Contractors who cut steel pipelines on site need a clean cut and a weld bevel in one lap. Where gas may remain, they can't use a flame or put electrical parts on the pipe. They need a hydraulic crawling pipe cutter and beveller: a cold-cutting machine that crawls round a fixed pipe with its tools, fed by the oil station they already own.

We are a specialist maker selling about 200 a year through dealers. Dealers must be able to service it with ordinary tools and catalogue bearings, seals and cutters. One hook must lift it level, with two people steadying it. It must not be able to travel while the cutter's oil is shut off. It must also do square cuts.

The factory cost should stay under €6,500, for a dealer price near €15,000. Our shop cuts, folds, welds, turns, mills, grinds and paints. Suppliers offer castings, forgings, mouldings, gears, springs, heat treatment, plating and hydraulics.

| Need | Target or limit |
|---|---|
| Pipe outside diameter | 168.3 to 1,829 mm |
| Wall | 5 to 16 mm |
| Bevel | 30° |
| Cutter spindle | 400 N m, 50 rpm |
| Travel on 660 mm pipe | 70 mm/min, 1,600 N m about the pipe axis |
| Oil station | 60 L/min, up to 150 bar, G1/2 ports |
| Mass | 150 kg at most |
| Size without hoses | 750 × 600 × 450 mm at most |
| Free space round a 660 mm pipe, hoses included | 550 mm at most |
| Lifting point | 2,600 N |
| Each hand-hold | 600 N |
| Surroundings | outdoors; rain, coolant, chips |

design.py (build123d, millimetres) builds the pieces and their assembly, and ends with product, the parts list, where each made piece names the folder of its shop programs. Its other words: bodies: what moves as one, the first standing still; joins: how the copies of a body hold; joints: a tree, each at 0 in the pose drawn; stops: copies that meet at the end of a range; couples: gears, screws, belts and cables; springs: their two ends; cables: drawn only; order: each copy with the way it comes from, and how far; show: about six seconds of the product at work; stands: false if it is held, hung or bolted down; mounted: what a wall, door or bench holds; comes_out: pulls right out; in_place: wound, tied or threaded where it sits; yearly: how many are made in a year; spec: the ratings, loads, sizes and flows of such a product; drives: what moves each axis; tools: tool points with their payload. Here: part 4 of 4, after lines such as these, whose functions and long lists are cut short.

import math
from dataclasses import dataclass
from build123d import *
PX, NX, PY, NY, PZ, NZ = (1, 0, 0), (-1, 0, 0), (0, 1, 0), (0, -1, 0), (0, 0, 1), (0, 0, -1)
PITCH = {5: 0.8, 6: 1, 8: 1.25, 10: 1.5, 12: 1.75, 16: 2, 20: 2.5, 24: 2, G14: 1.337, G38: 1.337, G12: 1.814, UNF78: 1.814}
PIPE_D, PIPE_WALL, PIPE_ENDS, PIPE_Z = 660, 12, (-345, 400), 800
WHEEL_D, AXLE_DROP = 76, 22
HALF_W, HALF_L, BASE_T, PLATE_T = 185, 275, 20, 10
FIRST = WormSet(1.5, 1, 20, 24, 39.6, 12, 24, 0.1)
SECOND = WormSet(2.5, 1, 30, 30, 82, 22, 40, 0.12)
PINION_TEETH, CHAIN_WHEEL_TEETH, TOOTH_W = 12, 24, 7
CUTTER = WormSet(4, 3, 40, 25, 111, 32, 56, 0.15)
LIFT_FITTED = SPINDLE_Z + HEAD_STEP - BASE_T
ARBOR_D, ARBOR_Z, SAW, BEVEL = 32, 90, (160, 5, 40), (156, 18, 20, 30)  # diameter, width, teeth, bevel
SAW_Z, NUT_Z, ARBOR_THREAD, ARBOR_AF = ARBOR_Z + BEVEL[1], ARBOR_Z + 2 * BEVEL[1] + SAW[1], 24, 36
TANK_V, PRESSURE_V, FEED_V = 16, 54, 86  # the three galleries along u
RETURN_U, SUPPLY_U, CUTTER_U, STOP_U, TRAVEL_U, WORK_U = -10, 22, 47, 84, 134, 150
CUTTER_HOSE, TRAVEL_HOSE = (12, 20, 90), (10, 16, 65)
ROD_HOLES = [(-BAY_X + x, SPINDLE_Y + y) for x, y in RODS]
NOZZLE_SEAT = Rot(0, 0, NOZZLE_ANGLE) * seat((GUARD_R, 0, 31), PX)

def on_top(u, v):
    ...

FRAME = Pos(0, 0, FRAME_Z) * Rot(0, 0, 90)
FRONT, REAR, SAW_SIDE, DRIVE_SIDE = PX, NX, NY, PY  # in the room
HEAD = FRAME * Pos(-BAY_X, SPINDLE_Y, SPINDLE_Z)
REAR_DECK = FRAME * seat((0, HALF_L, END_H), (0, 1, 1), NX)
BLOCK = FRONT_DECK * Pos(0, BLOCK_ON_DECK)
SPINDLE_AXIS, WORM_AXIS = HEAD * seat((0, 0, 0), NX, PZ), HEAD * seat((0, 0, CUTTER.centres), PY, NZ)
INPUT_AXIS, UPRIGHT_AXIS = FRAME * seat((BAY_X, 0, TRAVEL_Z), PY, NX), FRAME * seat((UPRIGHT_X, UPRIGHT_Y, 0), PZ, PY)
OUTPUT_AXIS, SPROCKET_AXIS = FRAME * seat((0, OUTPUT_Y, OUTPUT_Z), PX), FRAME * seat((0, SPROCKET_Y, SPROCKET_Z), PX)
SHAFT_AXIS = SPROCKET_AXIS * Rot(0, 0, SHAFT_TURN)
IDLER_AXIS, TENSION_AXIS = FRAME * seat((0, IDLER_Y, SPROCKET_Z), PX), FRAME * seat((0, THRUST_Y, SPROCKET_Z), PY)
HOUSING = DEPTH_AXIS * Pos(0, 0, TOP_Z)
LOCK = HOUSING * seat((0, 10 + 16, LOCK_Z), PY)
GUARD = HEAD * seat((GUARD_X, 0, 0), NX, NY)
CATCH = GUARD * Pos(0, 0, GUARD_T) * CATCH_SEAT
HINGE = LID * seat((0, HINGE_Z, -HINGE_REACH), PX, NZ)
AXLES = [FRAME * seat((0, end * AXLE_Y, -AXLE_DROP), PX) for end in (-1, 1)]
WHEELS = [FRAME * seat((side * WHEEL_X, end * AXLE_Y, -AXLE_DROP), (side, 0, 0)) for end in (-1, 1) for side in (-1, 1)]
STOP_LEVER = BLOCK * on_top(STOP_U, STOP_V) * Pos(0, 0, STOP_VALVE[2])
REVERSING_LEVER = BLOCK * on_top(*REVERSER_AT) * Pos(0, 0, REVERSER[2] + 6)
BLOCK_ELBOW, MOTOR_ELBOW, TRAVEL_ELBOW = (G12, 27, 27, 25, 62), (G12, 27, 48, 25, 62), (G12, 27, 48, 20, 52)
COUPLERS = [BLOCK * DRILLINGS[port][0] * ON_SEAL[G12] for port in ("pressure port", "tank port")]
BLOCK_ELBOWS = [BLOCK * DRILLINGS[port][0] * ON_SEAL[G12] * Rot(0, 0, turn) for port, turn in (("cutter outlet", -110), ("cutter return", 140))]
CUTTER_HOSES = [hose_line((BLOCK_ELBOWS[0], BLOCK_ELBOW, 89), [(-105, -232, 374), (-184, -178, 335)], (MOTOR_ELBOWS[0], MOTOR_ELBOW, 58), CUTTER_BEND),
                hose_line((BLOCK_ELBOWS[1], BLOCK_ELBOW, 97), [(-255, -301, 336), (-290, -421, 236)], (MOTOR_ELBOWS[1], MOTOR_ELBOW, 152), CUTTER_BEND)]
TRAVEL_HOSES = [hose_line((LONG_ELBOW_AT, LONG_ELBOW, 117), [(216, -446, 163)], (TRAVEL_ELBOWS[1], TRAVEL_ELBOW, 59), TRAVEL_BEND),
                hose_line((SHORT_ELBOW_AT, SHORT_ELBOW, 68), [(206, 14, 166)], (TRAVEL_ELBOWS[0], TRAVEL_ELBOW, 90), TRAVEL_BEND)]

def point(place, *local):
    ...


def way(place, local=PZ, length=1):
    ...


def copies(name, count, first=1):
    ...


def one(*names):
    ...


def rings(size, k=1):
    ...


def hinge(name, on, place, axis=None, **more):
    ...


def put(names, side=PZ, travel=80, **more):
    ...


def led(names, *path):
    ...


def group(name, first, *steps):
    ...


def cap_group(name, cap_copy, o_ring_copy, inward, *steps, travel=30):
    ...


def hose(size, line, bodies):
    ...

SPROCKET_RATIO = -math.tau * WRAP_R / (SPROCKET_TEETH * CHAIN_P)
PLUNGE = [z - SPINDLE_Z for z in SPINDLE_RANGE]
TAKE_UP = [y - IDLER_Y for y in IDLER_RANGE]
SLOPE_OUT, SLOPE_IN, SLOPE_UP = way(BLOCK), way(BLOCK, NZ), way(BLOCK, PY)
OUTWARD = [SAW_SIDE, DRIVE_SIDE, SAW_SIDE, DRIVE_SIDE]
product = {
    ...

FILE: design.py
    "joints": [
        {"name": "travel", "type": "hinge", "on": "pipe", "moves": "trolley", "at": [0, 0, PIPE_Z], "axis": DRIVE_SIDE},
        {"name": "plunge", "type": "slide", "on": "trolley", "moves": "head", "at": point(HEAD), "axis": PZ, "range": PLUNGE},
        hinge("depth screw", "trolley", HOUSING, range=[-z * 360 / PITCH[20] for z in PLUNGE[::-1]], after={"depth lock": 180}, holds_by=["Lock screw-1", "Depth screw-1"]),
        {**hinge("depth lock", "trolley", LOCK, range=[0, 3800]), "type": "screw", "pitch": PITCH[8], "comes_out": True},
        hinge("spindle", "head", SPINDLE_AXIS), hinge("cutter worm", "head", WORM_AXIS),
        hinge("guard lid", "head", HINGE, REAR, range=[0, 90], after={"lid catch": 1800}, holds_by=["Star knob-1", "Guard lid-1"]),
        {**hinge("lid catch", "head", CATCH, range=[0, 4700]), "type": "screw", "pitch": PITCH[8], "comes_out": True},
        hinge("drive sprocket", "trolley", SPROCKET_AXIS), hinge("output shaft", "trolley", OUTPUT_AXIS),
        hinge("upright worm", "trolley", UPRIGHT_AXIS), hinge("input worm", "trolley", INPUT_AXIS),
        {"name": "tension", "type": "slide", "on": "trolley", "moves": "yoke", "at": point(IDLER_AXIS), "axis": REAR, "range": TAKE_UP},
        hinge("tension nut", "trolley", TENSION_AXIS, range=[-y * 360 / PITCH[16] for y in TAKE_UP[::-1]], holds_by=["Disc springs-1", "Tension nut-1"]),
        hinge("idler", "yoke", IDLER_AXIS),
        *(hinge(f"wheel {k}", "trolley", place, DRIVE_SIDE) for k, place in enumerate(WHEELS, 1)),
        *(hinge(f"roller {k}", "trolley", place) for k, place in enumerate(AXLES, 1)),
        hinge("cutter valve", "trolley", STOP_LEVER, range=[0, 90], holds_by=["Cutter valve-1", "Cutter valve lever-1"]),
        hinge("reversing valve", "trolley", REVERSING_LEVER, range=[-40, 40], holds_by=["Reversing valve-1", "Reversing lever-1"]),
    ],
    "stops": [
        {"joint": "plunge", "at": PLUNGE[0], "between": ["Guide bush-1", "Base plate-1"]}, {"joint": "plunge", "at": PLUNGE[1], "between": ["Head case-1", "Top plate-1"]},
        {"joint": "guard lid", "at": 90, "between": ["Guard lid-1", "Hinge block-1"]},
        *({"joint": "tension", "at": y, "between": ["Idler pin-1", "Drive wall-1"]} for y in TAKE_UP),
    ],
    "couples": [
        {"follows": "plunge", "drive": "depth screw", "ratio": -PITCH[20] / 360, "between": ["Depth nut-1", "Depth screw-1"]},
        {"follows": "tension", "drive": "tension nut", "ratio": -PITCH[16] / 360, "between": ["Tension stud-1", "Tension nut-1"]},
        {"follows": "cutter worm", "drive": "spindle", "ratio": -CUTTER.ratio, "between": ["Cutter worm-1", "Cutter worm wheel-1"]},
        # the sprocket walks along the chain, which lies still on the pipe
        {"follows": "drive sprocket", "drive": "travel", "ratio": SPROCKET_RATIO, "between": ["Drive sprocket-1", "Wrap chain-1"], "belt": "Wrap chain-1", "crossed": True},
        {"follows": "idler", "drive": "drive sprocket", "between": ["Idler sprocket-1", "Drive sprocket-1"], "belt": "Wrap chain-1"},
        {"follows": "output shaft", "drive": "drive sprocket", "ratio": CHAIN_WHEEL_TEETH / PINION_TEETH, "between": ["Chain pinion-1", "Chain wheel-1"], "belt": "Reduction chain-1"},
        {"follows": "upright worm", "drive": "output shaft", "ratio": SECOND.ratio, "between": ["Upright worm-1", "Second worm wheel-1"]},
        {"follows": "input worm", "drive": "upright worm", "ratio": -FIRST.ratio, "between": ["Input worm-1", "First worm wheel-1"]},
        *({"follows": f"roller {k}", "drive": "drive sprocket", "between": [f"Chain roller-{k}", "Drive sprocket-1"], "belt": "Wrap chain-1", "crossed": True} for k in (1, 2)),
    ],
    "springs": [{"copy": f"Lift spring-{k}", "from": ["trolley", point(FRAME, x, y, BASE_T)], "to": ["head", point(FRAME, x, y, BASE_T + LIFT_FITTED)]} for k, (x, y) in enumerate(ROD_HOLES, 1)],
    "drives": [
        # On this pipe. Once the gears are run in, the clutch is set against a scale to slip at 7 kN on the chain, and locked; both worms behind it lock themselves.
        {"joint": "travel", "by": ["Travel motor-1", "Travel motor shaft-1"], "rated": 1600, "peak": 2400, "speed": 0.2},
        # At 5 MPa across the motor, and at the relief valve's 7 MPa.
        {"joint": "spindle", "by": ["Cutter motor-1", "Cutter motor shaft-1"], "rated": 400, "peak": 550, "speed": 300},
    ],
    "tools": [{"on": "Saw-1", "at": point(SPINDLE_AXIS, -SAW[0] / 2 + 8, 0, SAW_Z + SAW[1] / 2), "payload_kg": 2}],
    # There is no electric part on the trolley. The station gives 60 L/min at up to 15 MPa through the two quick couplers, and has the stop button.
    # Pressure coupler > cutter valve > feed gallery. Feed gallery > cutter speed valve > hose > cutter motor (35 L/min) > hose > tank gallery.
    # Behind the cutter speed valve, the relief valve opens to the tank gallery if the saw is pinched.
    # Feed gallery > travel speed valve > reversing valve > two hoses <> travel motor (22 L/min): with the cutter valve shut it cannot travel.
    # The station and its oil and coolant hoses are left out: the circuits end at the couplers and at the nozzle
    "cables": [*(hose(CUTTER_HOSE, line, ["trolley"] * 4 + ["head"] * count) for line, count in zip(CUTTER_HOSES, (1, 3))),
               *(hose(TRAVEL_HOSE, line, ["trolley"] * 11) for line in TRAVEL_HOSES)],
    "order": [
        {"put": ["Base plate-1"]},
        put(one("Cutter wall", "Drive wall"), PZ, 30), put(one("Thrust block", "Lifting lug"), PZ, 110), put("Front deck-1", SLOPE_OUT, 60), put("Rear deck-1", way(REAR_DECK), 60),
        put(one("Cutter side plate", "Cutter cheek"), SAW_SIDE, 30), put("Drive side plate-1", DRIVE_SIDE, 30), put(copies("Handle", 2), way(REAR_DECK), 30),
        # tensioner
        put("Disc springs-1", REAR, 80), put("Tension nut-1", REAR, 100), led("Nut circlip-1", (0, -50, 0), (0, 0, 120)),
        led("Yoke-1", (0, -40, 0), (0, 0, 120)), put("Tension stud-1", REAR, 110), put("Set screw-2", PZ, 20),
        group("idler", "Idler sprocket-1", put("Bush-3", DRIVE_SIDE, 70)), put("@idler", PZ, 130), led("Idler pin-1", (105, 0, 0), (0, 0, 110)), put("Small set screw-1", PZ, 20),
        group("bearing flange", "Bearing flange-1", put(rings(2206), DRIVE_SIDE, 40)), led("@bearing flange", (24, 0, 0), (0, 0, 150)), put(copies("Flange bolt", 3), DRIVE_SIDE, 150),
        # travel gearbox
        group("output shaft", "Output shaft-1", put(["Output key-1"], REAR, 20), put("Second worm wheel-1", SAW_SIDE, 60), put(rings(6004), SAW_SIDE, 20), put(rings(6305), DRIVE_SIDE, 70)),
        group("upright worm", "Upright worm-1", put("Short key-1", REAR, 20), put("First worm wheel-1", NZ, 60)),
        group("input worm", "Input worm-1", put(rings(6201, 1), FRONT, 80)),
        cap_group("output cap", "Output cap-1", "Output cap O-ring-1", SAW_SIDE, put("Output seal-1", DRIVE_SIDE, 20)),
        cap_group("input cap", "Input cap-1", "Input cap O-ring-1", REAR, put("Input seal-1", FRONT, 20)),
        cap_group("lower cap", "End cap-1", "End cap O-ring-1", PZ), cap_group("upper cap", "End cap-2", "End cap O-ring-2", NZ),
        group("travel gearbox", "Travel case-1", put(rings(6201, 2), FRONT, 80), put("@output shaft", DRIVE_SIDE, 100), put("@output cap", DRIVE_SIDE, 60), put(copies("Output cap screw", 4), DRIVE_SIDE, 30),
              put("@upright worm", NZ, 170, lead=SECOND.lead, at=point(UPRIGHT_AXIS)), put(rings(7203, 1), NZ, 30), put(rings(7203, 2), PZ, 30), put("Upright shim-1", NZ, 20), put("Upright shim-2", PZ, 20),
              put("@lower cap", NZ, 20), put("@upper cap", PZ, 20), put(copies("End cap screw", 4), NZ, 30), put(copies("End cap screw", 4, 5), PZ, 30),
              put("@input worm", FRONT, 80, lead=FIRST.lead, at=point(INPUT_AXIS)), put("@input cap", FRONT, 70), put(copies("Input cap screw", 3), FRONT, 30),
              put("Input key-1", SAW_SIDE, 20), put("Overload clutch-1", FRONT, 40), put("Pinion key-1", REAR, 20), put("Chain pinion-1", DRIVE_SIDE, 40),
              put("Small set screw-2", NZ, 20), put("Small plug-1", PZ, 20),
              # the side plate leaves no room for a joining link: the endless chain goes in on the pinion, with its wheel hanging in it
              put("Chain wheel-1", PZ, 140), {"put": ["Reduction chain-1"], "in_place": "threaded"}),
        put(copies("Case dowel", 2), PZ, 200), put("@travel gearbox", PZ, 200), put("Motor bracket-1", FRONT, 120), put(copies("Base screw", 6), NZ, 40),
        put(one("Travel motor", "Travel motor shaft"), FRONT, 160), put(copies("Motor screw", 2), FRONT, 150), put("Small plug-4", FRONT, 20),
        # sprocket shaft
        group("sprocket shaft", "Sprocket shaft-1", put("Chain wheel key-1", way(SHAFT_AXIS, PX), 20), put(rings(6205), DRIVE_SIDE, 30)), put("@sprocket shaft", DRIVE_SIDE, 230),
        put("Bearing cover-1", DRIVE_SIDE, 30), put(copies("Cover screw", 6), DRIVE_SIDE, 30), put("Set screw-1", way(SHAFT_AXIS, PX), 70), put("Sprocket key-1", way(SHAFT_AXIS, PX), 80),
        led("Drive sprocket-1", (-85, 0, 0), (0, 0, 130)), put("Sprocket washer-1", SAW_SIDE, 170), put("Sprocket bolt with thread lock-1", SAW_SIDE, 190),
        # cutter head, built, shimmed and filled on the bench
        group("cutter worm", "Cutter worm-1", put(rings(32205, 1), FRONT, 70), put("Worm key-1", NZ, 20), put("Coupling-1", FRONT, 40), put("Coupling screw-1", PZ, 20)),
        *(group(f"guide bush {k}", f"Guide bush-{k}", put(f"Wiper-{2 * k - 1}", NZ, 10), put(f"Wiper-{2 * k}", PZ, 10)) for k in (1, 2, 3, 4)),
        cap_group("adapter", "Motor adapter-1", "Worm O-ring-1", REAR, travel=60), cap_group("worm plug", "Worm plug-1", "Worm O-ring-2", FRONT),
        cap_group("rear cap", "Rear cap-1", "Spindle O-ring-1", SAW_SIDE), cap_group("front cap", "Front cap-1", "Spindle O-ring-2", DRIVE_SIDE, put("Spindle seal-1", SAW_SIDE, 20)),
        {"group": "cutter motor", "steps": [{"put": one("Cutter motor", "Cutter motor shaft")}, put("Motor O-ring-1", REAR, 70), put("Small port seal-3", FRONT, 20), put("Drain plug-1", FRONT, 20)]},
        group("spindle", "Spindle-1", put(one("Wheel key"), PZ, 20), put("Wheel key-2", NZ, 20), put(rings(32008, 2), SAW_SIDE, 150)),

        group("head", "Head case-1", *(put(f"@guide bush {k}", NZ, 70) for k in (1, 2, 3, 4)), put("Depth nut-1", NZ, 50), put(copies("Depth nut screw", 2), NZ, 30),
              put("@cutter worm", FRONT, 180), put(rings(32205, 2), REAR, 90), put("@worm plug", REAR, 70), put("Plug circlip-1", REAR, 60), put("Worm shim-1", FRONT, 100),
              put("@adapter", FRONT, 100), put(copies("Bonded seal", 4), FRONT, 50), put(copies("Adapter screw", 4), FRONT, 90), put("@cutter motor", FRONT, 70), put(copies("Motor screw", 2, 3), FRONT, 150),
              put("Cutter worm wheel-1", NZ, 120), put("@spindle", SAW_SIDE, 130), put("Spindle spacer-1", DRIVE_SIDE, 50), put(rings(32008, 1), DRIVE_SIDE, 50),
              put("Spindle shim-1", DRIVE_SIDE, 30), put("@rear cap", DRIVE_SIDE, 30), put(copies("Rear cap screw", 4), DRIVE_SIDE, 30),
              put("Spindle shim-2", SAW_SIDE, 130), put("@front cap", SAW_SIDE, 130), put(copies("Front cap screw", 4), SAW_SIDE, 40),
              put("Sump O-ring-1", NZ, 30), put("Sump plate-1", NZ, 30), put(copies("Sump screw", 4) + ["Small plug-2"], NZ, 40), put("Breather-1", PZ, 20)),
        put(copies("Guide rod", 4), PZ, 200), put(copies("Lift spring", 4), PZ, 190), put("@head", PZ, 220),
        put(copies("Top dowel", 2), PZ, 20), put(one("Top plate", "Drive cover"), PZ, 30), put(copies("Top plate screw", 8) + copies("Drive cover screw", 8), PZ, 30),
        put("Thrust washer-1", PZ, 20), put("Depth screw-1", PZ, 170), put("Thrust washer-2", PZ, 50), put("Screw housing-1", PZ, 60),
        put(copies("Rod washer", 4), PZ, 20), put(copies("Rod bolt", 2) + copies("Housing screw", 2), PZ, 50), put("Lock screw-1", REAR, 30),
        # valves
        group("valve block", "Valve block-1", put(["Large plug-1", "Large plug-3"], SAW_SIDE, 20), put(["Large plug-2", "Large plug-4"], DRIVE_SIDE, 20), put(["Large plug-5", "Small plug-3"], SLOPE_UP, 20)),
        put("@valve block", SLOPE_OUT, 40), put(copies("Valve block screw", 4), SLOPE_OUT, 70),
        *(group(f"cartridge {k}", name, put(f"Cartridge O-ring-{k}", SLOPE_IN, 40), put(f"Nose O-ring-{k}", SLOPE_IN, 10))
          for k, name in enumerate(one("Cutter speed valve", "Relief valve", "Travel speed valve"), 1)),
        *(put(f"@cartridge {k}", SLOPE_OUT, 60) for k in (1, 2, 3)),
        *({"group": name.lower(), "steps": [{"put": one(name, lever)}, put(copies(f"{name} O-ring", count), SLOPE_IN, 10)]}
          for name, lever, count in (("Cutter valve", "Cutter valve lever", 2), ("Reversing valve", "Reversing lever", 4))),
        put("@cutter valve", SLOPE_OUT, 30), put("@reversing valve", SLOPE_OUT, 30), put(copies("Valve screw", 8), SLOPE_OUT, 70),
        put(copies("Large port seal", 2) + ["Large port seal-4"], SLOPE_OUT, 20), put(one("Pressure coupler", "Return coupler") + ["Block elbow-2"], SLOPE_OUT, 60),
        put("Large port seal-3", SLOPE_UP, 20), put("Block elbow-1", SLOPE_UP, 30),
        put(copies("Small port seal", 2) + copies("Large port seal", 2, 5), DRIVE_SIDE, 30), put("Short elbow-1", DRIVE_SIDE, 30), put("Long elbow-1", DRIVE_SIDE, 60),
        put(copies("Travel motor elbow", 2), DRIVE_SIDE, 50), put(copies("Large port seal", 2, 7), SAW_SIDE, 30), put(copies("Cutter motor elbow", 2), SAW_SIDE, 50),
        {"put": ["Hose guard-1"], "in_place": "wound"},
        # axles
        *(group(f"wheel {k}", f"Wheel-{k}", put(rings(3005, k), side, 30), put(f"Circlip-{k}", side, 20)) for k, side in enumerate(OUTWARD, 1)),
        *(group(f"roller {k}", f"Chain roller-{k}", put(f"Bush-{k}", DRIVE_SIDE, 70)) for k in (1, 2)),
        *(group(f"axle {k}", f"Axle block-{2 * k - 1}", put(f"Axle pin-{k}", DRIVE_SIDE, 30), put(f"@roller {k}", DRIVE_SIDE, 90), put(f"Axle block-{2 * k}", DRIVE_SIDE, 30),
                *(put(name, OUTWARD[n - 1], 40) for n in (2 * k - 1, 2 * k) for name in (f"Wheel pin-{n}", f"@wheel {n}", f"Wide washer-{n}", f"End bolt-{n}"))) for k in (1, 2)),
        put("@axle 1", NZ, 40), put("@axle 2", NZ, 40), put(copies("Axle screw", 8), NZ, 70),
        # guard and cutters
        group("guard", "Guard back-1", put("Guard band-1", SAW_SIDE, 20), put("Hinge block-1", PZ, 20), put("Catch nut-1", REAR, 20),
              *(put(name, way(GUARD * NOZZLE_SEAT), 30) for name in one("Weld nut", "Coolant nozzle"))),
        put("@guard", SAW_SIDE, 110), put(copies("Guard bolt", 3), SAW_SIDE, 90), led("Arbor key-1", (0, 0, 20), (-80, 0, 0)),
        *(put(name, SAW_SIDE, 90) for name in one("Bevel cutter", "Saw", "Arbor collar", "Arbor nut")),
        put("Guard lid-1", SAW_SIDE, 60), put("Hinge bolt-1", FRONT, 60), put("Star knob-1", REAR, 30), put("Lock screw-2", REAR, 30),
        put("Pipe-1", DRIVE_SIDE, 700), {"put": ["Wrap chain-1"], "in_place": "threaded"},
    ],
    "show": [
        {"move": {"cutter valve": 90, "depth lock": 180}, "seconds": 0.5},
        {"move": {"spindle": 720, "depth screw": 2160}, "seconds": 1.5, "steady": True},
        {"move": {"reversing valve": 40, "depth lock": 0}, "seconds": 0.3},
        {"move": {"travel": 360, "spindle": 2880, **{f"wheel {k}": 360 * PIPE_D / WHEEL_D for k in (1, 2, 3, 4)}}, "seconds": 4.5, "steady": True},
        {"move": {"reversing valve": 0, "depth lock": 180}, "seconds": 0.3},
        {"move": {"depth screw": -4320, "spindle": 3240}, "seconds": 1, "steady": True},
    ],
    "stands": False, "mounted": ["Pipe-1"],
    "spec": {"grams": 120000, "use": "outdoor", "mates": [["Valve block-1", "G1/2"]], "flows": [
        {"of": "oil", "bar": 150, "in": point(BLOCK_ELBOWS[1], BLOCK_ELBOW[4] - 3, 0, BLOCK_ELBOW[2]), "out": point(COUPLERS[1], 0, 0, 45), "bore": 9},
        {"of": "oil", "bar": 150, "in": point(COUPLERS[0], 0, 0, 20), "out": point(BLOCK * on_top(STOP_U, PRESSURE_V), 0, 0, 3), "bore": 9}], "loads": [
        {"on": "Lifting lug-1", "newtons": 2600, "way": PZ},
        {"in": "Valve block-1", "bar": 150}, {"joint": "spindle", "newton_metres": 400}, *({"on": name, "newtons": 600, "way": PZ} for name in copies("Handle", 2))]},
}
